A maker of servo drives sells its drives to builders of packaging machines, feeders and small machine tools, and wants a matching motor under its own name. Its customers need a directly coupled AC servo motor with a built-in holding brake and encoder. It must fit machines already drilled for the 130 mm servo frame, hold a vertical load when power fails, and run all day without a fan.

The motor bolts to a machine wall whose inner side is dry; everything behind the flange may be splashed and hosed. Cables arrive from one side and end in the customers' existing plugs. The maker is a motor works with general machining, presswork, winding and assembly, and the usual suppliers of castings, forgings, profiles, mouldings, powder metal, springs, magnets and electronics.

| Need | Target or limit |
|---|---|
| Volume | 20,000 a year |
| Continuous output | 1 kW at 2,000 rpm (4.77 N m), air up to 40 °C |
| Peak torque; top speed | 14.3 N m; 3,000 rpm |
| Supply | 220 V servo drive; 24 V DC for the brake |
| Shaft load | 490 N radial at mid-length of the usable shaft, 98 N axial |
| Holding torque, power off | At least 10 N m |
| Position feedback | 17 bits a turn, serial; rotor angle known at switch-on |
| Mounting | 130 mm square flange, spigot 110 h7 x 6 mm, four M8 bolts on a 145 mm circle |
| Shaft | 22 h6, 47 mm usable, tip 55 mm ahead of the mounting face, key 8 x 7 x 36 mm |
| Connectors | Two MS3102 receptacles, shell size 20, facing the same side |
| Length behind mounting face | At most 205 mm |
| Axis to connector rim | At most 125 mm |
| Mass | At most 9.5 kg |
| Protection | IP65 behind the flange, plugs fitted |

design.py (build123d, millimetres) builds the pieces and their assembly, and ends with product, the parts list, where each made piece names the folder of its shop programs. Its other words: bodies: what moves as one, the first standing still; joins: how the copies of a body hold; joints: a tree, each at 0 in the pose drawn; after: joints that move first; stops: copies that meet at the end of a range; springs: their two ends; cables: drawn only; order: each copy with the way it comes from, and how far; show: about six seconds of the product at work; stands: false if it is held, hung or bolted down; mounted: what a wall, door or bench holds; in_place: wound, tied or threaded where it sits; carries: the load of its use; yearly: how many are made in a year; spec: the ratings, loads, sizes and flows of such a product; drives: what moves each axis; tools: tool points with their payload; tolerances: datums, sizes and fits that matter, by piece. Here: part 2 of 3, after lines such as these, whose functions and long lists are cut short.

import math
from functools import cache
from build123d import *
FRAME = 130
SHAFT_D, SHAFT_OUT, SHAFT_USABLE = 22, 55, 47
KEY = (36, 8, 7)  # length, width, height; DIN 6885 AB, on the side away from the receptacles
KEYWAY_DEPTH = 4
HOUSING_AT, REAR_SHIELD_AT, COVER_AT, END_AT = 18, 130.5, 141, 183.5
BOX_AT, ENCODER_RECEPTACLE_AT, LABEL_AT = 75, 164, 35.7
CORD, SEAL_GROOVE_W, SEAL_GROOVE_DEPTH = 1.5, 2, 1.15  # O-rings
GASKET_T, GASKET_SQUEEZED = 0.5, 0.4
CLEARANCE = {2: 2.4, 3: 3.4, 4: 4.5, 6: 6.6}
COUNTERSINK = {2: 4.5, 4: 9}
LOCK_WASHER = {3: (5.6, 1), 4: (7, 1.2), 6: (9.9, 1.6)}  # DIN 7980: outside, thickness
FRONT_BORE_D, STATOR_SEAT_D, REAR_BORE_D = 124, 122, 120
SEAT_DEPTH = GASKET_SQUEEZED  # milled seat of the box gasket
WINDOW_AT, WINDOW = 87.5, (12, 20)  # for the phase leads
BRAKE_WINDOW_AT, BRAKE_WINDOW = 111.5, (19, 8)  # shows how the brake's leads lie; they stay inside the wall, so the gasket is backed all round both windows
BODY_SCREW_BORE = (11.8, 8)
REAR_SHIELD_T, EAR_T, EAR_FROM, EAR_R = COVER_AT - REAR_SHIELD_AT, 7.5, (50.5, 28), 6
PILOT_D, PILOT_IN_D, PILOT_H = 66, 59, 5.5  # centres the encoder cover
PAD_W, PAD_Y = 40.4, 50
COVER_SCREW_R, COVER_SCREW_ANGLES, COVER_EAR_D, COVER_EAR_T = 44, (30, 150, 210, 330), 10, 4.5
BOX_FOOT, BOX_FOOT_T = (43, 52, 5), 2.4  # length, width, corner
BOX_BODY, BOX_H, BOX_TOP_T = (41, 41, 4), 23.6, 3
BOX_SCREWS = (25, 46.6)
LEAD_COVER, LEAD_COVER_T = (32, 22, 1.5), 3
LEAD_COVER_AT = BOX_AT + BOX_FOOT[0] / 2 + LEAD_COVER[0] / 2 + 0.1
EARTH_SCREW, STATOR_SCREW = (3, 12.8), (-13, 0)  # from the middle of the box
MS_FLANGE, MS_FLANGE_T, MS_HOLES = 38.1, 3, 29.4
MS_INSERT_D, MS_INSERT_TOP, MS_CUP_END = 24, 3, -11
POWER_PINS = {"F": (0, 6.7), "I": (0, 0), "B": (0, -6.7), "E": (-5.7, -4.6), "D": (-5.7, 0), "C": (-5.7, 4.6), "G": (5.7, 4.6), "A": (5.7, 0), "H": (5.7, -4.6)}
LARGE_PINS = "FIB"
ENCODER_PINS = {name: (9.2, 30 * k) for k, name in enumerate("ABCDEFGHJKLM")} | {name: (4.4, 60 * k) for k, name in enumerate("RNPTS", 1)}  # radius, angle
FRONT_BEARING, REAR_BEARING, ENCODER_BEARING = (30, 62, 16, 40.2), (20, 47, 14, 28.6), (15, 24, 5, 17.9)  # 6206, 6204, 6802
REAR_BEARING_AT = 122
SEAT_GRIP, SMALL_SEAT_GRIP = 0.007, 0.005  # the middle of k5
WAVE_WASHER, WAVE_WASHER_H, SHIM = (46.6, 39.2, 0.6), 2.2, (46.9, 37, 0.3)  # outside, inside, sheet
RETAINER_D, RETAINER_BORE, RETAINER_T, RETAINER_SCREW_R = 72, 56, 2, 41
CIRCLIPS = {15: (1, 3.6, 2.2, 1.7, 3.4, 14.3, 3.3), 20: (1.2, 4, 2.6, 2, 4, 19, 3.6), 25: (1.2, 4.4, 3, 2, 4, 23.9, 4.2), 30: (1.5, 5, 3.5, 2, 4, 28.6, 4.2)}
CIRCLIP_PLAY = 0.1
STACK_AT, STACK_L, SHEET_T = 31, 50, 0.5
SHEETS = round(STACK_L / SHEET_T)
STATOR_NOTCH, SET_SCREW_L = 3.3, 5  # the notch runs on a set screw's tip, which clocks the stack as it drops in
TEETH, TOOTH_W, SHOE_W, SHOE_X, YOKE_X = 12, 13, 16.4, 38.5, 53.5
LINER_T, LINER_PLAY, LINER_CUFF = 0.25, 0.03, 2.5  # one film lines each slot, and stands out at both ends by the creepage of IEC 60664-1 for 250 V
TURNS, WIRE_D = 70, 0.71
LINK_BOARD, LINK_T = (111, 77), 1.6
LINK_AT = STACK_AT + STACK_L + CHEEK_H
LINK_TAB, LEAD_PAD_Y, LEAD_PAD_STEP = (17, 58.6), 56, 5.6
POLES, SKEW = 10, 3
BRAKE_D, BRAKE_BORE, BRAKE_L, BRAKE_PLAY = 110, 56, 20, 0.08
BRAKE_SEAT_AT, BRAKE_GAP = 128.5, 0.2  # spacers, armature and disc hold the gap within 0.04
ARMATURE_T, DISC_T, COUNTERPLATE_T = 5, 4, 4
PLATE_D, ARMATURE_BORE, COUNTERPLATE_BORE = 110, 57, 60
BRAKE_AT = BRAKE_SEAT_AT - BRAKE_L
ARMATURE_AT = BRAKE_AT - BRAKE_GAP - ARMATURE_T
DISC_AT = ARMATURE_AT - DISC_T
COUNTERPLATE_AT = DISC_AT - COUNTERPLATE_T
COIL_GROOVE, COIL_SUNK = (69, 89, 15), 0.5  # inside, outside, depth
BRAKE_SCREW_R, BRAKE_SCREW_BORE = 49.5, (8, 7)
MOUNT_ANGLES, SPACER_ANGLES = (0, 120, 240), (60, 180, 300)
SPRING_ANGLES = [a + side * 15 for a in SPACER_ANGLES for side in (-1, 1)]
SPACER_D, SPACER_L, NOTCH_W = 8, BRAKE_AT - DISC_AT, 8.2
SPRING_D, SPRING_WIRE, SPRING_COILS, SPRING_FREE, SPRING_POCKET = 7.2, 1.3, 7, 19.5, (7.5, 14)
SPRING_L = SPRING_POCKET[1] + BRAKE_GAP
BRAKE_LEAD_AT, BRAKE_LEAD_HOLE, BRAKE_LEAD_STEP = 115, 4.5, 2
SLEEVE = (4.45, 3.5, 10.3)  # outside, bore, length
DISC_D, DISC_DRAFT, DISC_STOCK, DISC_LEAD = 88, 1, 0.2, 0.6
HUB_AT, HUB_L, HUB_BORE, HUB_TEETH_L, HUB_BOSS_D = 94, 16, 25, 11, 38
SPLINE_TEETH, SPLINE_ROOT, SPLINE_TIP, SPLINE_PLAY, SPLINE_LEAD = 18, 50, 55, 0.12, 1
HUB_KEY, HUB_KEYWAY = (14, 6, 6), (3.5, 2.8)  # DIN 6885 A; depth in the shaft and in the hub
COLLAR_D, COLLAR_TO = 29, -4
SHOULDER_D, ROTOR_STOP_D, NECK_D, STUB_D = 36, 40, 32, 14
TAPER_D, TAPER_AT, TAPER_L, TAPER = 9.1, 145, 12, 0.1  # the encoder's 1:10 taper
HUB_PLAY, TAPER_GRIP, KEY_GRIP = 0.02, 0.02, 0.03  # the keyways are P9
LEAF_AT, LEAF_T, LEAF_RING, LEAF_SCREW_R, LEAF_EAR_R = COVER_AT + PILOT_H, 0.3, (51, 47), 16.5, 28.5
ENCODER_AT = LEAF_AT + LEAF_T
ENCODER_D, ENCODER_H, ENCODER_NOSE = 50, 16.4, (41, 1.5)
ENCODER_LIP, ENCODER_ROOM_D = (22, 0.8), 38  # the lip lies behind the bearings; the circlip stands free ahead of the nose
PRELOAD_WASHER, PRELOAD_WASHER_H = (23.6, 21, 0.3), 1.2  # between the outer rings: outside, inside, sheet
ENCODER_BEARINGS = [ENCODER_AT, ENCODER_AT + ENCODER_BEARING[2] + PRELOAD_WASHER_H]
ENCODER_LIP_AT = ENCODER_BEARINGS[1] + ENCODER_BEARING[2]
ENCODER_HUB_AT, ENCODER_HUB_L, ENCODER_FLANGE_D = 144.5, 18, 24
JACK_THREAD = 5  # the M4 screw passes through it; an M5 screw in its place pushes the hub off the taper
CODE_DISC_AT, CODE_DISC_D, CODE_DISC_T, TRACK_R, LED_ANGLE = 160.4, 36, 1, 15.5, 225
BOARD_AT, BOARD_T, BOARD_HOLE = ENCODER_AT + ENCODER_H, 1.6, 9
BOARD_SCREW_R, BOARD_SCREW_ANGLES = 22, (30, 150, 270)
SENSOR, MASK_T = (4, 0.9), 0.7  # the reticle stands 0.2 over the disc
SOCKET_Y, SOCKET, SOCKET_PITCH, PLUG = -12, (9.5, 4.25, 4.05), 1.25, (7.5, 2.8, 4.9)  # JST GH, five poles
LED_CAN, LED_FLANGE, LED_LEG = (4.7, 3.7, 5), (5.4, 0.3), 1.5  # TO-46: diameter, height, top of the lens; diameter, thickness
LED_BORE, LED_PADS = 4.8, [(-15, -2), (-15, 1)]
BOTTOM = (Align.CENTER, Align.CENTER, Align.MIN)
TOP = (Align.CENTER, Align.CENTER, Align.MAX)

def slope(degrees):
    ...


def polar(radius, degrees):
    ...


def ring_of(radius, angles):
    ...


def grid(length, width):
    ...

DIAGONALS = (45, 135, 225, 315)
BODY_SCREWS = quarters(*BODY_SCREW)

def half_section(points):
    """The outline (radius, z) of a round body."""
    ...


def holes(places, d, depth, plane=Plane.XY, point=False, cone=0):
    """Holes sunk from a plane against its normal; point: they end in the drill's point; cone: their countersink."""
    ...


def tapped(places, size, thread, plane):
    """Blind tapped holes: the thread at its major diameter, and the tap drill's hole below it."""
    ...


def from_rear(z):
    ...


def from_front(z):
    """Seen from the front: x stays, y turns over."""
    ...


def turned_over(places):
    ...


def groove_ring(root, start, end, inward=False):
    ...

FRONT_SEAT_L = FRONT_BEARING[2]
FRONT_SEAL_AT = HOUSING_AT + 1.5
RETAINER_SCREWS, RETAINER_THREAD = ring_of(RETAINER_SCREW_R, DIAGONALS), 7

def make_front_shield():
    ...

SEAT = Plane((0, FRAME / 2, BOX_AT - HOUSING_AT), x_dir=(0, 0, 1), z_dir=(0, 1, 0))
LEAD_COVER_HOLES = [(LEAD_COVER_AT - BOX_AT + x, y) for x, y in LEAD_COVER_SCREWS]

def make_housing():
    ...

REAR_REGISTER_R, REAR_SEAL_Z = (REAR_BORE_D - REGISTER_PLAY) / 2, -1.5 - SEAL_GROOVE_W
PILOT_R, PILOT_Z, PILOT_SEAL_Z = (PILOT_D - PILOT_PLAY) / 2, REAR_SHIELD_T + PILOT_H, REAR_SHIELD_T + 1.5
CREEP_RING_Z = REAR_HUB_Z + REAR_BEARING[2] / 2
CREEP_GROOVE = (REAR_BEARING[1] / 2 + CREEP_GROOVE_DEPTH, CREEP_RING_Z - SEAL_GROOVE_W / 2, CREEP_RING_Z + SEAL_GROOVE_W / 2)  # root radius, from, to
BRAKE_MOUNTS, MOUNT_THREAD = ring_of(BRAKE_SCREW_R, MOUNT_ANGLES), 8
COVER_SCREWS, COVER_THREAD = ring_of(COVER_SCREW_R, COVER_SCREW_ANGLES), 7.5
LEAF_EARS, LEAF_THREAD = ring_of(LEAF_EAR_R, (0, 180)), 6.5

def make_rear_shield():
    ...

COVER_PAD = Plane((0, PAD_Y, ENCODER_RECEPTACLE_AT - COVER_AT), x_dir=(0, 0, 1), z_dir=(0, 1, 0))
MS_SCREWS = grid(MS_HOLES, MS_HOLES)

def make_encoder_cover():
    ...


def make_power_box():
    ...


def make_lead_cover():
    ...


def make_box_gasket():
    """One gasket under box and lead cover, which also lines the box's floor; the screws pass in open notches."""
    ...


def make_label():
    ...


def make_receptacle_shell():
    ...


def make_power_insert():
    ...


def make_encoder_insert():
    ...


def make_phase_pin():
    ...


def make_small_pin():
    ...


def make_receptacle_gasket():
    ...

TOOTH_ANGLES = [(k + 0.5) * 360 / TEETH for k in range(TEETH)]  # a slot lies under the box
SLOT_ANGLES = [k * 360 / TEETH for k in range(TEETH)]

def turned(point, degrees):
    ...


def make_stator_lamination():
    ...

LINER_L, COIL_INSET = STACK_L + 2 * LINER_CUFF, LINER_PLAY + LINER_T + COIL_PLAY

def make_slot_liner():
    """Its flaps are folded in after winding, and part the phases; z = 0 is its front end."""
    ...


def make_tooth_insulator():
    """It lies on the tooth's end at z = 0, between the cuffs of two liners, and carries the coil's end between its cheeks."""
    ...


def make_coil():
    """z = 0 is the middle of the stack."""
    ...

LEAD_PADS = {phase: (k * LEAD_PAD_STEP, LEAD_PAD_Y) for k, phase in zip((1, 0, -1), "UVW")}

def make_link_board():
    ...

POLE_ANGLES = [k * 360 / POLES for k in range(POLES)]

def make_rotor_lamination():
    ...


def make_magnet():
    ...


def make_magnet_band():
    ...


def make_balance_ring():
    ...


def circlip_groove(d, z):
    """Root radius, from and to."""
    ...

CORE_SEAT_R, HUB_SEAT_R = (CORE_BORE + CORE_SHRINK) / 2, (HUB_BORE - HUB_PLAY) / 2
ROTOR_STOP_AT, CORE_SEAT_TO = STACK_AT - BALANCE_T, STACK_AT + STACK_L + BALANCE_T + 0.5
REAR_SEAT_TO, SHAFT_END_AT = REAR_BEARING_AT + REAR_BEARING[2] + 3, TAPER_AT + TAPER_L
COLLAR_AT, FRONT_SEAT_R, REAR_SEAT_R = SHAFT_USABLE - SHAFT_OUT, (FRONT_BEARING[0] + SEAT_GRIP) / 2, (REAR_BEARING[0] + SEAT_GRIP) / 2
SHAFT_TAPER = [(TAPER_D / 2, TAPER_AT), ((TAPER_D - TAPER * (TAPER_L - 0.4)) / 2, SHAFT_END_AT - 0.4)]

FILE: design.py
SHAFT_FRONT = [(SHAFT_D / 2 - 1, -SHAFT_OUT), (SHAFT_D / 2, 1 - SHAFT_OUT), (SHAFT_D / 2, COLLAR_AT - 1), (SHAFT_D / 2 + 0.3, COLLAR_AT - 0.3), (SHAFT_D / 2 + 1, COLLAR_AT), (COLLAR_D / 2 - 0.5, COLLAR_AT), (COLLAR_D / 2, COLLAR_AT + 0.5),
               (COLLAR_D / 2, COLLAR_TO - 0.5), (FRONT_SEAT_R, COLLAR_TO + 0.5), (FRONT_SEAT_R, FRONT_SEAT_L), (SHOULDER_D / 2, FRONT_SEAT_L), (SHOULDER_D / 2, ROTOR_STOP_AT - 7), (ROTOR_STOP_D / 2, ROTOR_STOP_AT - 5)]
SHAFT_REAR = [(ROTOR_STOP_D / 2, ROTOR_STOP_AT), (CORE_SEAT_R, ROTOR_STOP_AT), (CORE_SEAT_R, CORE_SEAT_TO), (CORE_SEAT_R - 0.5, CORE_SEAT_TO + 1.5), (NECK_D / 2, CORE_SEAT_TO + 3), (NECK_D / 2, HUB_AT), (HUB_SEAT_R, HUB_AT),
              (HUB_SEAT_R, REAR_BEARING_AT - 0.5), (HUB_SEAT_R - 0.3, REAR_BEARING_AT), (REAR_SEAT_R, REAR_BEARING_AT), (REAR_SEAT_R, REAR_SEAT_TO - 0.7), (REAR_SEAT_R - 0.4, REAR_SEAT_TO), (STUB_D / 2, REAR_SEAT_TO),
              (STUB_D / 2, TAPER_AT - 3.5), (TAPER_D / 2, TAPER_AT - 1), *SHAFT_TAPER, ((TAPER_D - TAPER * TAPER_L) / 2 - 0.4, SHAFT_END_AT)]
RELIEF_W, RELIEF_DEPTH = 2, 0.25  # where the grinding wheel runs out
FRONT_GROOVES = [circlip_groove(30, -CIRCLIPS[30][0] - CIRCLIP_PLAY), (FRONT_SEAT_R - RELIEF_DEPTH, FRONT_SEAT_L - RELIEF_W, FRONT_SEAT_L)]
REAR_GROOVES = [circlip_groove(20, REAR_BEARING_AT + REAR_BEARING[2]), (REAR_SEAT_R - RELIEF_DEPTH, REAR_BEARING_AT, REAR_BEARING_AT + RELIEF_W), circlip_groove(25, HUB_AT + HUB_L),
                (HUB_SEAT_R - RELIEF_DEPTH, HUB_AT, HUB_AT + 1.2), (CORE_SEAT_R - RELIEF_DEPTH, ROTOR_STOP_AT, ROTOR_STOP_AT + 1.2)]
CENTRE_HOLE, STUB_THREAD, STUB_CENTRE = 6, 8, 5.4
KEY_FLOOR, HUB_KEY_FLOOR, HUB_KEY_AT = SHAFT_D / 2 - KEYWAY_DEPTH, HUB_BORE / 2 - HUB_KEYWAY[0], HUB_AT + HUB_L / 2
# Both keys lie on the shaft's -y side; in these planes x runs to the rear
KEY_SEAT = Plane((0, -KEY_FLOOR, -SHAFT_OUT), x_dir=(0, 0, 1), z_dir=(0, -1, 0))
HUB_KEY_SEAT = Plane((0, -HUB_KEY_FLOOR, HUB_KEY_AT), x_dir=(0, 0, 1), z_dir=(0, -1, 0))


def make_shaft():
    with BuildPart() as shaft:
        revolve(half_section([(0, CENTRE_HOLE / 2 / slope(30) - SHAFT_OUT), (CENTRE_HOLE / 2, -SHAFT_OUT), *SHAFT_FRONT, *SHAFT_REAR, (STUB_CENTRE / 2, SHAFT_END_AT), (0, SHAFT_END_AT - STUB_CENTRE / 2 / slope(30))]), Axis.Z)
        for groove in FRONT_GROOVES + REAR_GROOVES:
            revolve(groove_ring(*groove), Axis.Z, mode=Mode.SUBTRACT)
        add(tapped([(0, 0)], 4, STUB_THREAD, from_rear(SHAFT_END_AT)), mode=Mode.SUBTRACT)
        with BuildSketch(KEY_SEAT):
            SlotOverall(2 * KEY[0], KEY[1] - KEY_GRIP)
        extrude(amount=KEY[2], mode=Mode.SUBTRACT)
        with BuildSketch(HUB_KEY_SEAT):
            SlotOverall(HUB_KEY[0], HUB_KEY[1] - KEY_GRIP)
        extrude(amount=HUB_KEY[2], mode=Mode.SUBTRACT)
    return shaft.part


RETAINER_EAR_D = 9.5


def retainer_outline():
    with BuildSketch() as outline:
        Circle(RETAINER_D / 2)
        with PolarLocations(RETAINER_SCREW_R - 5, len(DIAGONALS), DIAGONALS[0]):
            SlotCenterToCenter(10, RETAINER_EAR_D)
        fillet([v for v in outline.vertices() if abs(math.hypot(v.X, v.Y) - RETAINER_D / 2) < 0.01 and abs(v.Y) > 1], 3)
    return outline.sketch


def make_bearing_retainer():
    with BuildPart() as retainer:
        extrude(retainer_outline(), amount=RETAINER_T)
        Hole(RETAINER_BORE / 2)
        with Locations(*RETAINER_SCREWS):
            Hole(CLEARANCE[3] / 2)
    return retainer.part


# Brake

SPACERS, SPRINGS = ring_of(BRAKE_SCREW_R, SPACER_ANGLES), ring_of(BRAKE_SCREW_R, SPRING_ANGLES)
BRAKE_R, SPACER_THREAD = (BRAKE_D - BRAKE_PLAY) / 2, 8
BRAKE_LEAD_PLANE = Plane((0, BRAKE_D / 2, BRAKE_LEAD_AT - BRAKE_AT), x_dir=(0, 0, 1), z_dir=(0, 1, 0))


def make_brake_body():
    """The pole face is z = 0."""
    inside, outside, depth = COIL_GROOVE
    with BuildPart() as body:
        add(tube(2 * BRAKE_R, BRAKE_BORE, BRAKE_L))
        chamfer(body.edges().filter_by(GeomType.CIRCLE), 0.5)
        add(tube(outside, inside, depth), mode=Mode.SUBTRACT)
        add(holes(turned_over(SPRINGS), *SPRING_POCKET, from_front(0)), mode=Mode.SUBTRACT)
        add(holes(turned_over(BRAKE_MOUNTS), CLEARANCE[4], BRAKE_L, from_front(0)), mode=Mode.SUBTRACT)
        add(holes(turned_over(BRAKE_MOUNTS), *BRAKE_SCREW_BORE, from_front(0)), mode=Mode.SUBTRACT)
        add(tapped(turned_over(SPACERS), 4, SPACER_THREAD, from_front(0)), mode=Mode.SUBTRACT)
        add(holes([(0, 0)], BRAKE_LEAD_HOLE, (BRAKE_D - outside) / 2 + 1, BRAKE_LEAD_PLANE), mode=Mode.SUBTRACT)
    return body.part


def make_brake_coil():
    inside, outside, depth = COIL_GROOVE
    return tube(outside - 0.2, inside + 0.2, depth - COIL_SUNK)


def make_lead_sleeve():
    return tube(*SLEEVE)


def notched_plate(angles):
    """A brake plate, with notches for spacers or for the key of the mounting screws."""
    with BuildSketch() as plate:
        Circle(PLATE_D / 2)
        for angle in angles:
            with Locations(polar(BRAKE_SCREW_R + 5, angle)):
                SlotCenterToCenter(10, NOTCH_W, rotation=angle, mode=Mode.SUBTRACT)
        fillet([v for v in plate.vertices() if abs(math.hypot(v.X, v.Y) - PLATE_D / 2) < 0.01], 2.5)
    return plate.sketch


def make_brake_armature():
    with BuildPart() as armature:
        extrude(notched_plate(MOUNT_ANGLES + SPACER_ANGLES), amount=ARMATURE_T)
        Hole(ARMATURE_BORE / 2)
    return armature.part


def make_brake_counterplate():
    with BuildPart() as plate:
        extrude(notched_plate(MOUNT_ANGLES), amount=COUNTERPLATE_T)
        Hole(COUNTERPLATE_BORE / 2)
        add(holes(turned_over(SPACERS), CLEARANCE[4], COUNTERPLATE_T, from_front(0), cone=COUNTERSINK[4]), mode=Mode.SUBTRACT)
    return plate.part


SPACER_BORE = 4.3


def make_brake_spacer():
    return tube(SPACER_D, SPACER_BORE, SPACER_L)


def make_brake_spring():
    return tube(SPRING_D, SPRING_D - 2 * SPRING_WIRE, SPRING_L)


def spline_outline(grow=0.0):
    """The hub's teeth; the disc's bore is the same, grown by the play."""
    root, tip = SPLINE_ROOT / 2 + grow, SPLINE_TIP / 2 + grow
    with BuildSketch() as spline:
        Circle(root)
        with PolarLocations(0, SPLINE_TEETH):
            Polygon((root - 1, -2.9 - grow), (tip, -1.7 - grow * 0.7), (tip, 1.7 + grow * 0.7), (root - 1, 2.9 + grow), align=None)
        fillet(spline.vertices(), 0.6)
    return spline.sketch


MOULDED_T = DISC_T + 2 * DISC_STOCK


def disc_bore():
    """What the mould's core forms: the teeth, with a lead-in all round on the side that meets the hub."""
    throat = SPLINE_PLAY + (DISC_T + DISC_STOCK - DISC_LEAD) * slope(DISC_DRAFT)
    levels = [(-DISC_STOCK, throat + DISC_LEAD + DISC_STOCK), (DISC_LEAD, throat), (DISC_T + DISC_STOCK, SPLINE_PLAY)]
    with BuildPart() as bore:
        loft([Pos(0, 0, z) * spline_outline(grow) for z, grow in levels], ruled=True)
    return bore.part


def disc_moulding():
    """With stock on both faces, since the disc's thickness sets the air gap."""
    with BuildPart() as disc:
        with Locations((0, 0, -DISC_STOCK)):
            Cone(DISC_D / 2, DISC_D / 2 - MOULDED_T * slope(DISC_DRAFT), MOULDED_T, align=BOTTOM)
        add(disc_bore(), mode=Mode.SUBTRACT)
    return disc.part


def make_friction_disc():
    with BuildPart() as disc:
        add(disc_moulding())
        Cylinder(DISC_D, DISC_T, align=BOTTOM, mode=Mode.INTERSECT)
    return disc.part


def hub_bore_outline(d=HUB_BORE):
    with BuildSketch() as bore:
        Circle(d / 2)
        with Locations((0, -(HUB_BORE / 2 + HUB_KEYWAY[1]) / 2)):
            RectangleRounded(HUB_KEY[1] + 0.04, HUB_BORE / 2 + HUB_KEYWAY[1], 0.25)
    return bore.sketch


def spline_lead():
    """The room that bevels the teeth where the disc comes on; it ends in a land for the punch."""
    root, land, low = SPLINE_ROOT / 2 + 0.5, SPLINE_TIP / 2 - 0.3, HUB_TEETH_L - SPLINE_LEAD
    with BuildPart() as room:
        revolve(half_section([(root, HUB_TEETH_L), (land, low), (SPLINE_TIP, low), (SPLINE_TIP, HUB_TEETH_L)]), Axis.Z)
    return room.part


def make_brake_hub():
    with BuildPart() as hub:
        extrude(spline_outline(), amount=HUB_TEETH_L)
        add(spline_lead(), mode=Mode.SUBTRACT)
        Cylinder(HUB_BOSS_D / 2, HUB_L, align=BOTTOM)
        extrude(hub_bore_outline(), amount=HUB_L, mode=Mode.SUBTRACT)
    return hub.part


# Encoder

LEAF_TABS, LED_PLACE, BOARD_SCREWS = ring_of(LEAF_SCREW_R, (90, 270)), polar(TRACK_R, LED_ANGLE), ring_of(BOARD_SCREW_R, BOARD_SCREW_ANGLES)
ENCODER_LIP_Z, ENCODER_SEAT_R, BOARD_THREAD = ENCODER_LIP_AT - ENCODER_AT, ENCODER_BEARING[1] / 2 + 0.01, 5
ENCODER_FLOOR_Z = ENCODER_LIP_Z + ENCODER_LIP[1]
ENCODER_OUTSIDE = [(ENCODER_NOSE[0] / 2, 0), (ENCODER_NOSE[0] / 2, ENCODER_NOSE[1]), (ENCODER_D / 2 - 0.3, ENCODER_NOSE[1]), (ENCODER_D / 2, ENCODER_NOSE[1] + 0.3), (ENCODER_D / 2, ENCODER_H)]
ENCODER_ROOM = [(ENCODER_ROOM_D / 2, ENCODER_H), (ENCODER_ROOM_D / 2, ENCODER_FLOOR_Z), (ENCODER_LIP[0] / 2, ENCODER_FLOOR_Z)]
ENCODER_SEAT = [(ENCODER_SEAT_R + 0.3, 0), (ENCODER_SEAT_R, 0.5), (ENCODER_SEAT_R, ENCODER_LIP_Z), (ENCODER_LIP[0] / 2, ENCODER_LIP_Z)]


def make_encoder_body():
    with BuildPart() as body:
        revolve(half_section(ENCODER_OUTSIDE + ENCODER_ROOM + ENCODER_SEAT[::-1]), Axis.Z)
        add(tapped(LEAF_TABS, 3, LEAF_THREAD, from_front(0)), mode=Mode.SUBTRACT)
        add(holes(turned_over([LED_PLACE]), LED_BORE, ENCODER_H, from_front(0)), mode=Mode.SUBTRACT)
        add(tapped(BOARD_SCREWS, 2, BOARD_THREAD, from_rear(ENCODER_H)), mode=Mode.SUBTRACT)
    return body.part


HUB_R, HUB_SHOULDER_Z, HUB_DISC_Z = (ENCODER_BEARING[0] + SMALL_SEAT_GRIP) / 2, ENCODER_LIP_AT - ENCODER_HUB_AT, CODE_DISC_AT - ENCODER_HUB_AT
HUB_MOUTH_R = (TAPER_D - TAPER_GRIP - TAPER * (ENCODER_HUB_AT - TAPER_AT)) / 2
HUB_FLANGE_Z = HUB_SHOULDER_Z + ENCODER_LIP[1] + 0.4
ENCODER_HUB_FRONT = [(HUB_R - 0.3, 0), (HUB_R, 0.5), (HUB_R, HUB_SHOULDER_Z), (HUB_R + 1.2, HUB_SHOULDER_Z), (HUB_R + 1.2, HUB_FLANGE_Z), (ENCODER_FLANGE_D / 2, HUB_FLANGE_Z)]
ENCODER_HUB_REAR = [(ENCODER_FLANGE_D / 2, HUB_DISC_Z), (HUB_R, HUB_DISC_Z), (HUB_R, ENCODER_HUB_L - 0.4), (HUB_R - 0.4, ENCODER_HUB_L)]
ENCODER_HUB_BORE = [(HUB_MOUTH_R + 0.3, 0), (HUB_MOUTH_R - TAPER * 0.2, 0.4), (HUB_MOUTH_R - TAPER * HUB_SHOULDER_Z / 2, HUB_SHOULDER_Z)]
ENCODER_HUB_GROOVE = circlip_groove(15, ENCODER_AT - ENCODER_HUB_AT - CIRCLIPS[15][0] - CIRCLIP_PLAY)


def make_encoder_hub():
    with BuildPart() as hub:
        revolve(half_section([*ENCODER_HUB_FRONT, *ENCODER_HUB_REAR, (0, ENCODER_HUB_L), (0, HUB_SHOULDER_Z), *ENCODER_HUB_BORE[::-1]]), Axis.Z)
        revolve(groove_ring(*ENCODER_HUB_GROOVE), Axis.Z, mode=Mode.SUBTRACT)
        Hole(JACK_THREAD / 2)
    return hub.part


LEAF_TAB_W = 7


def leaf_outline():
    """A gimbal ring: two ears on the rear shield, two tabs on the encoder. It is slim, so that 0.03 of side play loads the encoder with 20 N only."""
    outside, inside = LEAF_RING
    with BuildSketch() as leaf:
        Circle(outside / 2)
        SlotCenterToCenter(2 * LEAF_EAR_R, LEAF_TAB_W)
        Circle(inside / 2, mode=Mode.SUBTRACT)
        with Locations(*LEAF_TABS):
            Circle(LEAF_TAB_W / 2)
        with PolarLocations(LEAF_SCREW_R, len(LEAF_TABS), 90):
            Rectangle((outside + inside) / 4 - LEAF_SCREW_R, LEAF_TAB_W, align=(Align.MIN, Align.CENTER))
        fillet([v for v in leaf.vertices() if abs(math.hypot(v.X, v.Y) - outside / 2) < 0.01 and abs(v.Y) > 1], 1.5)
        fillet([v for v in leaf.vertices() if abs(math.hypot(v.X, v.Y) - inside / 2) < 0.01 and abs(v.Y) > 1], 1)
    return leaf.sketch


def make_leaf_spring():
    with BuildPart() as leaf:
        extrude(leaf_outline(), amount=LEAF_T)
        with Locations(*LEAF_EARS, *LEAF_TABS):
            Hole(CLEARANCE[3] / 2)
    return leaf.part


def make_code_disc():
    """The play of its bore is the room in which its track is centred."""
    return tube(CODE_DISC_D, ENCODER_BEARING[0] + 0.1, CODE_DISC_T)


BOARD_SCREW_HOLE, LED_PAD_HOLE = 2.2, 0.8


def make_encoder_board():
    with BuildPart() as board:
        add(tube(ENCODER_D, BOARD_HOLE, BOARD_T))
        with Locations(*BOARD_SCREWS):
            Hole(BOARD_SCREW_HOLE / 2)
        with Locations(*LED_PADS):
            Hole(LED_PAD_HOLE / 2)
    return board.part


def make_photo_sensor():
    with BuildPart() as sensor:
        Box(SENSOR[0], SENSOR[0], SENSOR[1], align=TOP)
    return sensor.part


def make_sensor_mask():
    with BuildPart() as mask:
        Box(SENSOR[0] - 0.6, SENSOR[0] - 0.6, MASK_T, align=TOP)
    return mask.part


def make_led():
    """z = 0 is the face of its flange that bears on the encoder's nose."""
    (d, high, top), (flange, thick) = LED_CAN, LED_FLANGE
    with BuildPart() as led:
        revolve(half_section([(0, -thick), (flange / 2, -thick), (flange / 2, 0), (d / 2, 0), (d / 2, high), (d / 2 - 0.4, high), (d / 2 - 0.4, top, top - high - 0.1), (0, top)]), Axis.Z)
        with Locations((-1.25, 0, -thick), (1.25, 0, -thick)):
            Cylinder(0.225, LED_LEG, align=TOP)
    return led.part


SOCKET_FLOOR, PLUG_GRIP = 0.8, 0.03


def keyed_socket(size, plug, floor, key_w):
    with BuildPart() as socket:
        Box(*size, align=BOTTOM)
        with Locations((0, 0, floor)):
            Box(plug[0] - PLUG_GRIP, plug[1] - PLUG_GRIP, plug[2], align=BOTTOM, mode=Mode.SUBTRACT)
        with Locations((0, plug[1] / 2, floor)):
            Box(key_w + 0.1, 2, plug[2], align=BOTTOM, mode=Mode.SUBTRACT)  # takes the plug's key and latch
    return socket.part


def keyed_plug(size, key_w, key_h):
    with BuildPart() as plug:
        Box(*size, align=BOTTOM)
        with Locations((0, size[1] / 2, 0)):
            Box(key_w, 2 * key_h, size[2], align=BOTTOM)
    return plug.part


def make_board_socket():
    return keyed_socket(SOCKET, PLUG, SOCKET_FLOOR, 3)


def make_board_plug():
    return keyed_plug(PLUG, 3, 0.9)


# Standard parts

def shank(size, length, start=0.0):
    lead = 0.12 * size if size > 3 else 0.36 * size / 3
    return [(0, -length), (size / 2 - lead, -length), (size / 2, lead - length), (size / 2, -start)]


def hexagon_socket(across, z, depth):
    with BuildPart() as socket:
        with BuildSketch(Plane.XY.offset(z)):
            RegularPolygon(across / 2, 6, major_radius=False)
        extrude(amount=-depth)
    return socket.part


def cap_screw(size, length):
    """ISO 4762."""
    head, key = {3: (5.5, 2.5), 4: (7, 3), 6: (10, 5)}[size]
    with BuildPart() as screw:
        revolve(half_section([*shank(size, length), (head / 2, 0), (head / 2, 0.9 * size), (0.45 * head, size), (0, size)]), Axis.Z)
        add(hexagon_socket(key, size, 0.55 * size), mode=Mode.SUBTRACT)
    return screw.part


def pan_screw(size, length):
    """ISO 7045, with cross recess."""
    head, high = {2: (4, 1.6), 3: (5.6, 2.4), 4: (8, 3.1)}[size]
    with BuildPart() as screw:
        revolve(half_section([*shank(size, length), (head / 2, 0), (head / 2, high), (0, high)]), Axis.Z)
        fillet(screw.edges().group_by(Axis.Z)[-1], 0.52 * high)
        with BuildSketch(Plane.XY.offset(high)):
            Rectangle(0.55 * head, 0.13 * head)
            Rectangle(0.13 * head, 0.55 * head)
        extrude(amount=-0.6 * high, mode=Mode.SUBTRACT)
    return screw.part


def countersunk_screw(size, length):
    """ISO 10642."""
    head = 2.24 * size
    with BuildPart() as screw:
        revolve(half_section([*shank(size, length, (head - size) / 2), (head / 2, 0), (0, 0)]), Axis.Z)
        add(hexagon_socket({2: 1.3, 4: 2.5}[size], 0, 0.44 * size), mode=Mode.SUBTRACT)
    return screw.part


def set_screw(size, length):
    """ISO 4026."""
    with BuildPart() as screw:
        revolve(half_section([*shank(size, length), (0, 0)]), Axis.Z)
        add(hexagon_socket(size / 2, 0, 0.65 * size), mode=Mode.SUBTRACT)
    return screw.part


def tube(outside, inside, length):
    with BuildPart() as ring:
        Cylinder(outside / 2, length, align=BOTTOM)
        Cylinder(inside / 2, length, align=BOTTOM, mode=Mode.SUBTRACT)
    return ring.part


def lock_washer(size):
    """DIN 7980, pressed flat."""
    outside, thick = LOCK_WASHER[size]
    with BuildPart() as washer:
        add(tube(outside, size + 0.1, thick))
        with Locations(Location((outside / 2, 0, thick / 2), (30, 0, 0))):
            Box(outside / 2 + 1, 0.25, 4 * thick, mode=Mode.SUBTRACT)
    return washer.part


def ball_track(bearing, play=0.0):
    """The room that the balls sweep."""
    bore, outside, width, _ = bearing
    with BuildPart() as track:
        with Locations((0, 0, width / 2)):
            Torus((outside + bore) / 4, 0.15 * (outside - bore) + play)
    return track.part


def inner_ring(bearing):
    bore, _, width, parting = bearing
    with BuildPart() as ring:
        add(tube(parting, bore, width))
        chamfer(ring.edges().filter_by(GeomType.CIRCLE).group_by(SortBy.RADIUS)[0], 0.3 if width < 10 else 0.6)
        add(ball_track(bearing, 0.05), mode=Mode.SUBTRACT)
    return ring.part


def outer_ring(bearing):
    """With balls and shields, which lie a little below its faces."""
    _, outside, width, parting = bearing
    edge, rim = 0.3 if width < 10 else 0.6, outside / 2 - (outside - parting) / 4.4
    half = [(parting / 2 + 0.05, 0.3), (rim, 0.3), (rim, 0), (outside / 2 - edge, 0), (outside / 2, edge)]
    with BuildPart() as ring:
        revolve(half_section([*half, *[(r, width - z) for r, z in half[::-1]]]), Axis.Z)
        add(ball_track(bearing))
    return ring.part


def circlip(d):
    """DIN 471, sprung into its groove."""
    thick, lug, back, hole, wide, groove, gap = CIRCLIPS[d]
    inner, across = groove / 2, (gap + wide) / 2
    with BuildPart() as ring:
        with BuildSketch() as flat:
            with Locations((0, 0.2 * back)):
                Circle(inner + 0.8 * back)
            with Locations((-across, -0.6 * inner), (across, -0.6 * inner)):
                Rectangle(wide, inner + lug, align=(Align.CENTER, Align.MAX))
            Circle(inner + lug, mode=Mode.INTERSECT)
            Circle(inner, mode=Mode.SUBTRACT)
            Rectangle(gap, inner + 2 * lug, align=(Align.CENTER, Align.MAX), mode=Mode.SUBTRACT)
            fillet(flat.vertices(), 0.15 * back)
            down = math.sqrt((inner + lug - hole) ** 2 - across**2)
            with Locations((-across, -down), (across, -down)):
                Circle(hole / 2, mode=Mode.SUBTRACT)
        extrude(amount=thick)
    return ring.part


def wave_washer(outside, inside, sheet, height):
    """At its working height."""
    wave = (height - sheet) / 2
    rims = [Edge.make_spline([(*polar(d / 2, a), wave + polar(wave, 3 * a)[0]) for a in range(0, 360, 10)], periodic=True) for d in (inside, outside)]
    with BuildPart() as washer:
        extrude(Face.make_surface_from_curves(*rims), amount=sheet, dir=(0, 0, 1))
    return washer.part


def o_ring(bore):
    with BuildPart() as ring:
        Torus((bore + CORD) / 2, CORD / 2)
    return ring.part


# As they lie on the roots of their grooves
FRONT_RING_BORE, REAR_RING_BORE, COVER_RING_BORE = (d - 2 * SEAL_GROOVE_DEPTH for d in (FRONT_BORE_D, REAR_BORE_D, PILOT_D))
CREEP_RING_BORE = 2 * (CREEP_GROOVE[0] - CORD)


def make_shaft_key():
    """Its square end is x = 0."""
    with BuildPart() as key:
        with BuildSketch():
            SlotOverall(2 * KEY[0], KEY[1])
            split(bisect_by=Plane.YZ)
        extrude(amount=KEY[2])
        chamfer(key.edges().group_by(Axis.Z)[0] + key.edges().group_by(Axis.Z)[-1], 0.3)
    return key.part


def make_hub_key():
    with BuildPart() as key:
        with BuildSketch():
            SlotOverall(*HUB_KEY[:2])
        extrude(amount=HUB_KEY[2])
        chamfer(key.edges().group_by(Axis.Z)[0] + key.edges().group_by(Axis.Z)[-1], 0.3)
    return key.part


LUG_T, LUG_L, LUG_BARREL = 0.8, 11, (3.6, 2.1, 5)  # outside, bore, length


def make_earth_lug():
    outside, bore, length = LUG_BARREL
    with BuildPart() as lug:
        with BuildSketch():
            Circle(4)
            Rectangle(LUG_L - length + 0.5, 3, align=(Align.MIN, Align.CENTER))
            Circle(2.15, mode=Mode.SUBTRACT)
        extrude(amount=LUG_T)
        with BuildSketch(Plane.YZ.offset(LUG_L - length)):
            with Locations((0, outside / 2 + 0.05)):
                Circle(outside / 2)
                Circle(bore / 2, mode=Mode.SUBTRACT)
        extrude(amount=length)
    return lug.part


# Places: the motor lies on its side, the shaft toward -x, the receptacles toward -y

MOTOR = Plane((0, 0, FRAME / 2), x_dir=(0, 0, 1), z_dir=(1, 0, 0)).location
OVER = Rot(180, 0, 0)


def at(station, place=(0, 0), turn=0):
    return MOTOR * Pos(*place, station) * Rot(0, 0, turn)


def point(frame, x=0, y=0, z=0):
    return [round(v, 3) for v in (frame * Pos(x, y, z)).position]


def way(frame, x, y, z):
    return [round(b - a, 3) for a, b in zip(point(frame), point(frame, *Vector(x, y, z).normalized()))]


BOX = at(HOUSING_AT) * SEAT.location
POWER = BOX * Pos(0, 0, BOX_H + GASKET_SQUEEZED)
SIGNAL = at(COVER_AT) * COVER_PAD.location * Pos(0, 0, GASKET_SQUEEZED)
RECEPTACLES = (POWER, SIGNAL)
EARTH = BOX * Pos(*EARTH_SCREW, -SEAT_DEPTH) * Rot(0, 0, 180)
BRAKE_OUTLET = at(BRAKE_AT) * BRAKE_LEAD_PLANE.location
BOARD_TOP_AT = BOARD_AT + BOARD_T
ROWS = [(STACK_AT + 0.05, -SKEW / 2), (STACK_AT + STACK_L / 2 + 0.05, SKEW / 2)]  # of magnets: station, turn
WASHER_T = {size: thick for size, (_, thick) in LOCK_WASHER.items()}

if __name__ == "__main__":
    stator_sheet, rotor_sheet, insulator, coil, magnet, balance_ring = make_stator_lamination(), make_rotor_lamination(), make_tooth_insulator(), make_coil(), make_magnet(), make_balance_ring()
    spacer, spring, small_pin, phase_pin, shell, flange_gasket = make_brake_spacer(), make_brake_spring(), make_small_pin(), make_phase_pin(), make_receptacle_shell(), make_receptacle_gasket()
    m6x25, m4x20, m4x12, m3x8 = cap_screw(6, 25), cap_screw(4, 20), cap_screw(4, 12), cap_screw(3, 8)
    pan3x10, pan3x6, pan2x6, sunk4x20, sunk2x6 = pan_screw(3, 10), pan_screw(3, 6), pan_screw(2, 6), countersunk_screw(4, 20), countersunk_screw(2, 6)
    liner, washer = make_slot_liner(), {size: lock_washer(size) for size in LOCK_WASHER}
    small_inner, small_outer = inner_ring(ENCODER_BEARING), outer_ring(ENCODER_BEARING)
    assembly = Compound(children=[
        at(HOUSING_AT) * make_housing(),  # Housing-1
        at(0) * make_front_shield(),  # Front shield-1
        at(REAR_SHIELD_AT) * make_rear_shield(),  # Rear shield-1
        at(COVER_AT) * make_encoder_cover(),  # Encoder cover-1
        at(FRONT_SEAL_AT + SEAL_GROOVE_W / 2) * o_ring(FRONT_RING_BORE),  # Front O-ring-1
        at(REAR_SHIELD_AT + REAR_SEAL_Z + SEAL_GROOVE_W / 2) * o_ring(REAR_RING_BORE),  # Rear O-ring-1
        at(REAR_SHIELD_AT + PILOT_SEAL_Z + SEAL_GROOVE_W / 2) * o_ring(COVER_RING_BORE),  # Cover O-ring-1
        at(REAR_SHIELD_AT + CREEP_RING_Z) * o_ring(CREEP_RING_BORE),  # Bearing O-ring-1
        *[at(BODY_SCREW_BORE[1], p) * OVER * washer[6] for p in BODY_SCREWS],  # Lock washer M6
        *[at(BODY_SCREW_BORE[1] - WASHER_T[6], p) * OVER * m6x25 for p in BODY_SCREWS],  # Body screw
        *[at(REAR_SHIELD_AT + EAR_T, p) * washer[6] for p in BODY_SCREWS],  # Lock washer M6
        *[at(REAR_SHIELD_AT + EAR_T + WASHER_T[6], p) * m6x25 for p in BODY_SCREWS],  # Body screw
        *[at(COVER_AT + COVER_EAR_T, p) * washer[4] for p in COVER_SCREWS],  # Lock washer M4
        *[at(COVER_AT + COVER_EAR_T + WASHER_T[4], p) * m4x12 for p in COVER_SCREWS],  # Cover screw
        BOX * Pos(LABEL_AT - BOX_AT, 0) * make_label(),  # Label-1

        *[at(STACK_AT + k * SHEET_T) * stator_sheet for k in range(SHEETS)],  # Stator lamination
        *[at(STACK_AT - LINER_CUFF, turn=a) * liner for a in SLOT_ANGLES],  # Slot liner
        *[at(STACK_AT, turn=a) * OVER * insulator for a in TOOTH_ANGLES],  # Tooth insulator
        *[at(STACK_AT + STACK_L, turn=a) * insulator for a in TOOTH_ANGLES],  # Tooth insulator
        *[at(STACK_AT + STACK_L / 2, turn=a) * coil for a in TOOTH_ANGLES],  # Stator coil
        at(LINK_AT) * make_link_board(),  # Link board-1
        BOX * Pos(*STATOR_SCREW, -SEAT_DEPTH) * set_screw(3, SET_SCREW_L),  # Stator screw, thread lock-1

        at(0) * make_shaft(),  # Shaft-1
        at(0) * KEY_SEAT.location * make_shaft_key(),  # Shaft key-1
        *[at(STACK_AT + k * SHEET_T, turn=ROWS[2 * k // SHEETS][1]) * rotor_sheet for k in range(SHEETS)],  # Rotor lamination
        *[at(station, turn=turn + a) * magnet for station, turn in ROWS for a in POLE_ANGLES],  # Rotor magnet
        at(STACK_AT + 0.5) * make_magnet_band(),  # Magnet band-1
        *[at(station) * balance_ring for station in (ROTOR_STOP_AT, STACK_AT + STACK_L)],  # Balance ring

        at(0) * inner_ring(FRONT_BEARING),  # Front bearing inner ring-1
        at(0) * outer_ring(FRONT_BEARING),  # Front bearing outer ring-1
        at(-CIRCLIPS[30][0]) * circlip(30),  # Front circlip-1
        at(FRONT_SEAT_L) * make_bearing_retainer(),  # Bearing retainer-1
        *[at(FRONT_SEAT_L + RETAINER_T, p) * m3x8 for p in RETAINER_SCREWS],  # Retainer screw, thread lock
        at(REAR_BEARING_AT) * inner_ring(REAR_BEARING),  # Rear bearing inner ring-1
        at(REAR_BEARING_AT) * outer_ring(REAR_BEARING),  # Rear bearing outer ring-1
        at(REAR_BEARING_AT + REAR_BEARING[2]) * circlip(20),  # Rear circlip-1
        at(REAR_BEARING_AT + REAR_BEARING[2]) * wave_washer(*WAVE_WASHER, WAVE_WASHER_H),  # Wave washer-1
        at(REAR_BEARING_AT + REAR_BEARING[2] + WAVE_WASHER_H) * tube(*SHIM),  # Bearing shim-1

        at(BRAKE_AT) * make_brake_body(),  # Brake body-1
        at(BRAKE_AT + COIL_SUNK) * make_brake_coil(),  # Brake coil-1
        BRAKE_OUTLET * Pos(0, 0, -SLEEVE[2]) * make_lead_sleeve(),  # Lead sleeve-1
        *[at(BRAKE_AT - BRAKE_GAP, p) * spring for p in SPRINGS],  # Brake spring
        at(ARMATURE_AT) * make_brake_armature(),  # Brake armature-1
        at(DISC_AT) * make_friction_disc(),  # Friction disc-1
        at(COUNTERPLATE_AT) * make_brake_counterplate(),  # Brake counterplate-1
        *[at(DISC_AT, p) * spacer for p in SPACERS],  # Brake spacer
        *[at(COUNTERPLATE_AT, p) * OVER * sunk4x20 for p in SPACERS],  # Counterplate screw, thread lock
        *[at(BRAKE_AT + BRAKE_SCREW_BORE[1], p) * OVER * m4x20 for p in BRAKE_MOUNTS],  # Brake screw, thread lock
        at(HUB_AT) * make_brake_hub(),  # Brake hub-1
        at(0) * HUB_KEY_SEAT.location * make_hub_key(),  # Hub key-1
        at(HUB_AT + HUB_L) * circlip(25),  # Hub circlip-1

        at(ENCODER_AT) * make_encoder_body(),  # Encoder body-1
        at(ENCODER_HUB_AT) * make_encoder_hub(),  # Encoder hub-1
        *[at(station) * small_inner for station in ENCODER_BEARINGS],  # Encoder bearing inner ring
        *[at(station) * small_outer for station in ENCODER_BEARINGS],  # Encoder bearing outer ring
        at(ENCODER_AT + ENCODER_BEARING[2]) * wave_washer(*PRELOAD_WASHER, PRELOAD_WASHER_H),  # Encoder wave washer-1
        at(ENCODER_AT - CIRCLIPS[15][0]) * circlip(15),  # Encoder circlip-1
        at(CODE_DISC_AT) * make_code_disc(),  # Code disc-1
        at(ENCODER_AT, LED_PLACE, LED_ANGLE + 90) * make_led(),  # Encoder LED-1
        at(BOARD_AT) * make_encoder_board(),  # Encoder board-1
        at(BOARD_AT, LED_PLACE, LED_ANGLE) * make_photo_sensor(),  # Photo sensor-1
        at(BOARD_AT - SENSOR[1], LED_PLACE, LED_ANGLE) * make_sensor_mask(),  # Sensor mask-1
        at(BOARD_TOP_AT, (0, SOCKET_Y)) * make_board_socket(),  # Board socket-1
        at(BOARD_TOP_AT + SOCKET_FLOOR, (0, SOCKET_Y)) * make_board_plug(),  # Board plug-1
        *[at(BOARD_TOP_AT, p) * pan2x6 for p in BOARD_SCREWS],  # Board screw, thread lock
        at(LEAF_AT) * make_leaf_spring(),  # Encoder leaf spring-1
        *[at(LEAF_AT, p) * OVER * pan3x6 for p in LEAF_TABS],  # Leaf screw, thread lock
        *[at(ENCODER_AT, p) * pan3x6 for p in LEAF_EARS],  # Leaf screw, thread lock
        at(ENCODER_HUB_AT + ENCODER_HUB_L) * m4x12,  # Encoder screw, thread lock-1

        BOX * Pos(0, 0, -SEAT_DEPTH) * make_box_gasket(),  # Box gasket-1
        BOX * make_power_box(),  # Power box-1
        *[BOX * Pos(*p, BOX_FOOT_T) * washer[3] for p in grid(*BOX_SCREWS)],  # Lock washer M3
        *[BOX * Pos(*p, BOX_FOOT_T + WASHER_T[3]) * m3x8 for p in grid(*BOX_SCREWS)],  # Box screw
        BOX * Pos(LEAD_COVER_AT - BOX_AT, 0) * make_lead_cover(),  # Lead cover-1
        *[BOX * Pos(*p, LEAD_COVER_T) * sunk2x6 for p in LEAD_COVER_HOLES],  # Lead cover screw, thread lock
        EARTH * make_earth_lug(),  # Earth lug-1
        EARTH * Pos(0, 0, LUG_T) * washer[4],  # Lock washer M4
        EARTH * Pos(0, 0, LUG_T + WASHER_T[4]) * pan_screw(4, 6),  # Earth screw-1
        *[seat * Pos(0, 0, -GASKET_SQUEEZED) * flange_gasket for seat in RECEPTACLES],  # Receptacle gasket
        POWER * shell,  # Power receptacle-1
        POWER * make_power_insert(),  # Power insert-1
        *[POWER * Pos(*POWER_PINS[name]) * phase_pin for name in LARGE_PINS],  # Phase pin
        *[POWER * Pos(*p) * small_pin for name, p in POWER_PINS.items() if name not in LARGE_PINS],  # Power pin
        SIGNAL * shell,  # Encoder receptacle-1
        SIGNAL * make_encoder_insert(),  # Encoder insert-1
        *[SIGNAL * Pos(*polar(*p)) * small_pin for p in ENCODER_PINS.values()],  # Encoder pin
        *[seat * Pos(*p, MS_FLANGE_T) * washer[3] for seat in RECEPTACLES for p in MS_SCREWS],  # Lock washer M3
        *[seat * Pos(*p, MS_FLANGE_T + WASHER_T[3]) * pan3x10 for seat in RECEPTACLES for p in MS_SCREWS],  # Receptacle screw
    ])


def copies(name, last, first=1):
    return [f"{name}-{k}" for k in range(first, last + 1)]


def made(folder, material, finish, **more):
    return {"folder": folder, "material": material, "finish": finish, **more}


def bought(name, material, finish, grams, **more):
    return {"bought": name, "material": material, "finish": finish, "grams": grams, **more}


def black_screw(name):
    return {"bought": name, "finish": "blackened steel"}


def clip(d, grams):
    thick, groove = CIRCLIPS[d][0], CIRCLIPS[d][5]
    return bought(f"shaft circlip DIN 471 {d} x {thick}, groove {groove} x {thick + CIRCLIP_PLAY:g}", "spring steel", "blackened spring steel", grams, flexible=True)


def seal(bore):
    return {"bought": f"ORING {bore:g}x{CORD}", "material": "rubber NBR", "finish": "black rubber"}


def put(names, direction, travel):
    return {"put": [names] if isinstance(names, str) else names, "from": direction, "travel": travel}


def lead(d, colour, frame, *stops):
    """A wire through points (x, y, z) with their directions, both in that frame."""
    return {"d": d, "finish": colour, "through": [["frame", point(frame, *p), way(frame, *direction)] for p, direction in stops]}


CUP_Z = BOX_H + GASKET_SQUEEZED + MS_CUP_END  # the solder cups' ends, over the box's seat
OUT, AHEAD, BACK, UP_SLANT = (0, 0, 1), (-1, 0, 0), (1, 0, 0), (0.6, 0, 0.8)
POWER_WIRE, BRAKE_WIRE, LOW_RUN, LOOP_X = 1.6, 1.2, 1.2, -11


def slack_loop(d, y, end):
    """Forward over the box's floor and back to a solder cup: the receptacle lifts out far enough to be soldered."""
    r = 3 * d + 0.1
    return [((LOOP_X, y, LOW_RUN), AHEAD), ((LOOP_X - r, y, LOW_RUN + r), OUT), ((LOOP_X, y, LOW_RUN + 2 * r), BACK), ((-4.5, y, LOW_RUN + 2 * r), BACK), ((*end, CUP_Z), UP_SLANT)]


def phase_lead(phase, pin, colour):
    x, y, z = LINK_AT + LINK_T + POWER_WIRE / 2 - BOX_AT, LEAD_PADS[phase][0], LEAD_PAD_Y - FRAME / 2
    end, r = POWER_PINS[pin], 3 * POWER_WIRE + 0.7
    return lead(POWER_WIRE, colour, BOX, ((x, y, z), OUT), ((x, y, LOW_RUN - r), OUT), ((x - r, y, LOW_RUN), AHEAD), *slack_loop(POWER_WIRE, end[1], end))


def earth_lead(colour):
    """Once round the solder cups: it is longer than the phase leads, and the last to be pulled tight."""
    (x, y), low, high, end = EARTH_SCREW, LUG_BARREL[0] / 2 + 0.05 - SEAT_DEPTH, CUP_Z - 0.4, POWER_PINS["E"]
    turn, r = x - LUG_L - 0.5, (high - low) / 2
    return lead(POWER_WIRE, colour, BOX, ((turn + 2.5, y, low), AHEAD), ((turn, y, low), AHEAD), ((turn - r, y, low + r), OUT), ((turn, y, high), BACK), ((0, y, high), BACK),
                ((y, 0, high), (0, -1, 0)), ((0, -y, high), AHEAD), ((end[0], end[1] - 2.5, CUP_Z + 0.6), (0, 1, 0.1)), ((*end, CUP_Z + 0.8), (0, 1, 0.1)))


def brake_lead(pin, colour):
    """The coil's own lead: out through the sleeve, forward between brake and housing, and up between the phase leads."""
    end, x, start = POWER_PINS[pin], BRAKE_LEAD_AT - BOX_AT, COIL_GROOVE[1] / 2 - 0.1 - FRAME / 2
    side, r, under = math.copysign(1, end[1]), 3 * BRAKE_WIRE + 0.7, REAR_BORE_D / 2 - BRAKE_WIRE - FRAME / 2
    pole, between = side * BRAKE_LEAD_STEP / 2, side * LEAD_PAD_STEP / 2
    wall_to, wall_from = BRAKE_WINDOW_AT - BRAKE_WINDOW[0] / 2 - BOX_AT, WINDOW_AT + WINDOW[0] / 2 - BOX_AT
    return lead(BRAKE_WIRE, colour, BOX, ((x, pole, start), OUT), ((x, pole, under - r), OUT), ((x - r, pole, under), AHEAD), ((wall_to, pole, under), AHEAD), ((wall_from + 1, between, under), AHEAD),
                ((wall_from - 4.5, between, under + 2.8), (-0.6, 0, 0.8)), ((wall_from - 11.5, between, LOW_RUN), AHEAD), *slack_loop(BRAKE_WIRE, 3.4 * side, end))


def signal_lead(pole, pin, lift, colour):
    """With a loop over the board, so that the cover lifts off far enough to pull the plug. lift: where the wires cross, over its cup."""
    x, (rear, up) = (pole - 3) * SOCKET_PITCH, polar(*ENCODER_PINS[pin])
    top, turn_x, turn_y = BOARD_TOP_AT + SOCKET_FLOOR + PLUG[2], 9, SOCKET_Y - 3.5
    r, z, cup = turn_x - x, top + 4, ENCODER_RECEPTACLE_AT + rear
    return lead(0.9, colour, MOTOR, ((x, SOCKET_Y, top), OUT), ((x, turn_y, z), (0, -1, 0)), ((turn_x, turn_y - r, z), BACK), ((turn_x + r, turn_y, z), (0, 1, 0)), ((turn_x + r, 2, z), (0, 1, 0)),
                (((turn_x + r + up) / 2, 19, cup + lift), (up - turn_x - r, 20, 0)), ((up, PAD_Y + GASKET_SQUEEZED + MS_CUP_END, cup), (0, 1, 0)))


def led_lead(side, pad, colour):
    frame, (x, y) = at(0, turn=LED_ANGLE), turned(pad, -LED_ANGLE)
    leg, outside, low, high = 1.25 * side, ENCODER_D / 2 + 2.4, ENCODER_AT - LED_FLANGE[1] - LED_LEG - 2.5, BOARD_TOP_AT + 5
    return lead(0.7, colour, frame, ((TRACK_R, leg, low + 3), (0, 0, -1)), ((TRACK_R + 3, leg, low), (1, 0, 0)), ((outside - 3, leg, low), (1, 0, 0)), ((outside, leg, low + 3), OUT),
                ((outside, leg, BOARD_TOP_AT), OUT), (((outside + x) / 2, (leg + y) / 2, high + 2), (x - outside, y - leg, 0)), ((x, y, BOARD_TOP_AT), (0, 0, -1)))


REAR, FRONT, SIDE = [1, 0, 0], [-1, 0, 0], [0, -1, 0]
STATOR_SHEETS, ROTOR_SHEETS, MAGNETS = copies("Stator lamination", SHEETS), copies("Rotor lamination", SHEETS), copies("Rotor magnet", 2 * POLES)
COILS, LINERS, INSULATORS = copies("Stator coil", TEETH), copies("Slot liner", TEETH), copies("Tooth insulator", 2 * TEETH)
POWER_RECEPTACLE = ["Power receptacle-1", "Power insert-1", *copies("Phase pin", 3), *copies("Power pin", 6)]
ENCODER_RECEPTACLE = ["Encoder receptacle-1", "Encoder insert-1", *copies("Encoder pin", len(ENCODER_PINS))]
MS_POWER, MS_SIGNAL = "receptacle MS3102A20-18P, 9 pins, 500 V, 23 A on size 12 and 13 A on size 16", "receptacle MS3102A20-29P, 17 pins, 13 A"
BEARING_6206 = "deep-groove ball bearing 6206-2Z, 30 x 62 x 16"
BEARING_6802 = "deep-groove ball bearing 6802-2Z/C3, 15 x 24 x 5"  # clearance C3: the thin inner ring is pressed on a hub that swells on its taper
SHAFT_LOAD_AT = point(at(COLLAR_AT - SHAFT_USABLE / 2))

product = {
    "name": "AC servo motor 1 kW, 130 mm flange, with holding brake and encoder",
    "yearly": 20000,
    "pieces": {
        "Housing": made("housing", "aluminium 6063-T6", "black paint"),
        "Front shield": made("front_shield", "aluminium A380", "black paint"),
        "Rear shield": made("rear_shield", "aluminium A380", "black paint"),
        "Encoder cover": made("encoder_cover", "aluminium A380", "black paint"),
        "Power box": made("power_box", "aluminium A380", "black paint"),
        "Lead cover": made("lead_cover", "aluminium 5052-H32", "black paint"),
        "Box gasket": made("box_gasket", "rubber NBR", "black rubber"),
        "Label": made("label", "PET", "white plastic"),
        "Stator lamination": made("stator_lamination", "electrical steel M400-50A", "grey steel"),
        "Slot liner": bought(f"slot insulation film, PET {LINER_T} x {LINER_L:g} on the reel, class B", "PET", "white plastic", 1.4, flexible=True),  # the winding line's inserter creases it and cuts it off
        "Tooth insulator": made("tooth_insulator", "PA6-GF30 V0", "#e6dcc0 plastic"),
        "Stator coil": bought(f"enamelled copper wire {WIRE_D} mm, class F, {TURNS} turns", "copper", "copper", 37),
        "Link board": made("link_board", "FR4", "green"),
        "Shaft": made("shaft", "steel C45", "bright steel"),
        "Rotor lamination": made("rotor_lamination", "electrical steel M400-50A", "grey steel"),
        "Rotor magnet": bought("neodymium arc magnet N38SH, 19 x 4 x 25, nickel-plated", "neodymium", "nickel", 11),
        "Magnet band": bought("aramid yarn in epoxy", "aramid", "#c9b458 plastic", 4.5),
        "Balance ring": made("balance_ring", "aluminium 5052-H32", "aluminium"),
        "Bearing retainer": made("bearing_retainer", "steel DC01", "zinc steel"),
        "Brake body": made("brake_body", "mild steel S235", "zinc steel"),
        "Brake coil": bought("potted coil 24 V DC 19 W, 785 turns of 0.375 mm, for a holding brake of 10 N m, with two ETFE leads of 0.25 mm2, 250 mm long", "copper", "copper", 215),
        "Lead sleeve": bought("silicone sleeving 3.5 x 0.5, class H, as grommet", "silicone", "white silicone", 0.1),
        "Brake spring": made("brake_spring", "spring steel", "steel"),
        "Brake armature": made("brake_armature", "mild steel S235", "blackened steel"),
        "Friction disc": made("friction_disc", "bakelite", "#5a4632 plastic"),  # a resin-bonded holding-brake lining whose static friction is 0.35, and 0.3 at least from -10 to 130 C
        "Brake counterplate": made("brake_counterplate", "mild steel S235", "blackened steel"),
        "Brake spacer": made("brake_spacer", "cold-heading steel C10C", "steel"),
        "Brake hub": made("brake_hub", "sintered steel", "grey steel"),
        "Encoder body": made("encoder_body", "aluminium 6061-T6", "aluminium"),
        "Encoder hub": made("encoder_hub", "stainless steel 303", "stainless steel"),
        "Encoder leaf spring": made("encoder_leaf_spring", "stainless spring steel 301", "stainless steel", flexible=True),  # a torque arm: it lies flat, and bends as the shaft grows
        "Encoder board": made("encoder_board", "FR4", "green"),
        "Code disc": bought("encoder code disc, chrome on glass, 2048 lines, with index and a commutation track of one sine period a turn", "glass", "clear", 2.1),
        "Sensor mask": bought("encoder reticle, chrome on glass", "glass", "clear", 0.02),
        "Photo sensor": bought("encoder photodiode array with sine, cosine, commutation sine and cosine, and index outputs, QFN 4 x 4, 3.3 V", "epoxy", "black plastic", 0.04),
        "Encoder LED": bought("encoder LED, 850 nm, 20 mA, TO-46 with collimating lens, beam within 2 degrees", "steel", "nickel", 0.3),
        "Board socket": bought("JST GH socket BM05B-GHS-TBT, 5 poles, 1 A", "PA6", "white plastic", 0.15),
        "Board plug": bought("JST GH plug GHR-05V-S, 5 poles, latching", "PA6", "white plastic", 0.1),
        "Power receptacle": bought(MS_POWER, "aluminium", "#262d2c paint", 20),
        "Power insert": bought(MS_POWER, "phenolic", "black plastic", 6),
        "Phase pin": bought(MS_POWER, "brass", "silver", 1.3),
        "Power pin": bought(MS_POWER, "brass", "silver", 0.55),
        "Encoder receptacle": bought(MS_SIGNAL, "aluminium", "#262d2c paint", 20),
        "Encoder insert": bought(MS_SIGNAL, "phenolic", "black plastic", 6),
        "Encoder pin": bought(MS_SIGNAL, "brass", "silver", 0.55),
        "Receptacle gasket": bought("flange gasket MS52000 for shell size 20", "rubber NBR", "black rubber", 0.5),
        "Earth lug": bought("bare crimp ring terminal M4, 1.5 mm2", "copper, tinned", "tin", 0.7),
        "Front bearing inner ring": bought(BEARING_6206, "bearing steel 100Cr6", "steel", 62),
        "Front bearing outer ring": bought(BEARING_6206, "bearing steel 100Cr6", "steel", 137),
        "Rear bearing inner ring": {"bought": "BEARING 6204"},
        "Rear bearing outer ring": {"bought": "BEARING 6204"},
        "Encoder bearing inner ring": {"bought": BEARING_6802, "material": "bearing steel 100Cr6", "finish": "steel"},
        "Encoder bearing outer ring": {"bought": BEARING_6802, "material": "bearing steel 100Cr6", "finish": "steel"},
        "Wave washer": bought("wave spring washer for bearing 6204, 46.6 x 39.2 x 0.6, 90 N", "spring steel", "bright steel", 2.35, flexible=True),
        "Encoder wave washer": bought("wave spring washer for bearing 6802, 23.6 x 21 x 0.3, 20 N", "spring steel", "bright steel", 0.21, flexible=True),
        "Bearing shim": bought("shim ring DIN 988 37 x 47 x 0.3", "steel", "bright steel", 1.5),
        "Front circlip": clip(30, 3.16),
        "Hub circlip": clip(25, 1.84),
        "Rear circlip": clip(20, 1.31),
        "Encoder circlip": clip(15, 0.72),
        "Shaft key": bought("parallel key DIN6885 AB 8 x 7 x 36, steel C45", "steel C45", "bright steel", 15.4),
        "Hub key": bought("parallel key DIN6885 A 6 x 6 x 14, steel C45", "steel C45", "bright steel", 3.6),
        # Stock rings of 120, 116 and 63 are stretched onto the grooves' roots, and one of 47 lies in the bearing's seat; they are named as they sit
        "Front O-ring": seal(FRONT_RING_BORE),
        "Rear O-ring": seal(REAR_RING_BORE),
        "Cover O-ring": seal(COVER_RING_BORE),
        "Bearing O-ring": seal(CREEP_RING_BORE),
        "Lock washer M6": bought("spring lock washer M6, DIN 7980, square section, 6.1 x 9.9 x 1.6", "spring steel", "blackened steel", 0.55),
        "Lock washer M4": bought("spring lock washer M4, DIN 7980, square section, 4.1 x 7 x 1.2", "spring steel", "blackened steel", 0.21),
        "Lock washer M3": bought("spring lock washer M3, DIN 7980, square section, 3.1 x 5.6 x 1", "spring steel", "blackened steel", 0.1),
        "Body screw": black_screw("ISO4762 M6x25"),
        "Cover screw": black_screw("ISO4762 M4x12"),
        "Encoder screw, thread lock": black_screw("ISO4762 M4x12"),
        "Brake screw, thread lock": black_screw("ISO4762 M4x20"),
        "Counterplate screw, thread lock": black_screw("ISO10642 M4x20"),
        "Retainer screw, thread lock": black_screw("ISO4762 M3x8"),
        "Stator screw, thread lock": black_screw("ISO4026 M3x5"),
        "Box screw": black_screw("ISO4762 M3x8"),
        "Lead cover screw, thread lock": black_screw("ISO10642 M2x6"),
        "Receptacle screw": black_screw("ISO7045 M3x10"),
        "Leaf screw, thread lock": {"bought": "ISO7045 M3x6"},
        "Board screw, thread lock": {"bought": "ISO7045 M2x6"},
        "Earth screw": {"bought": "ISO7045 M4x6"},
    },
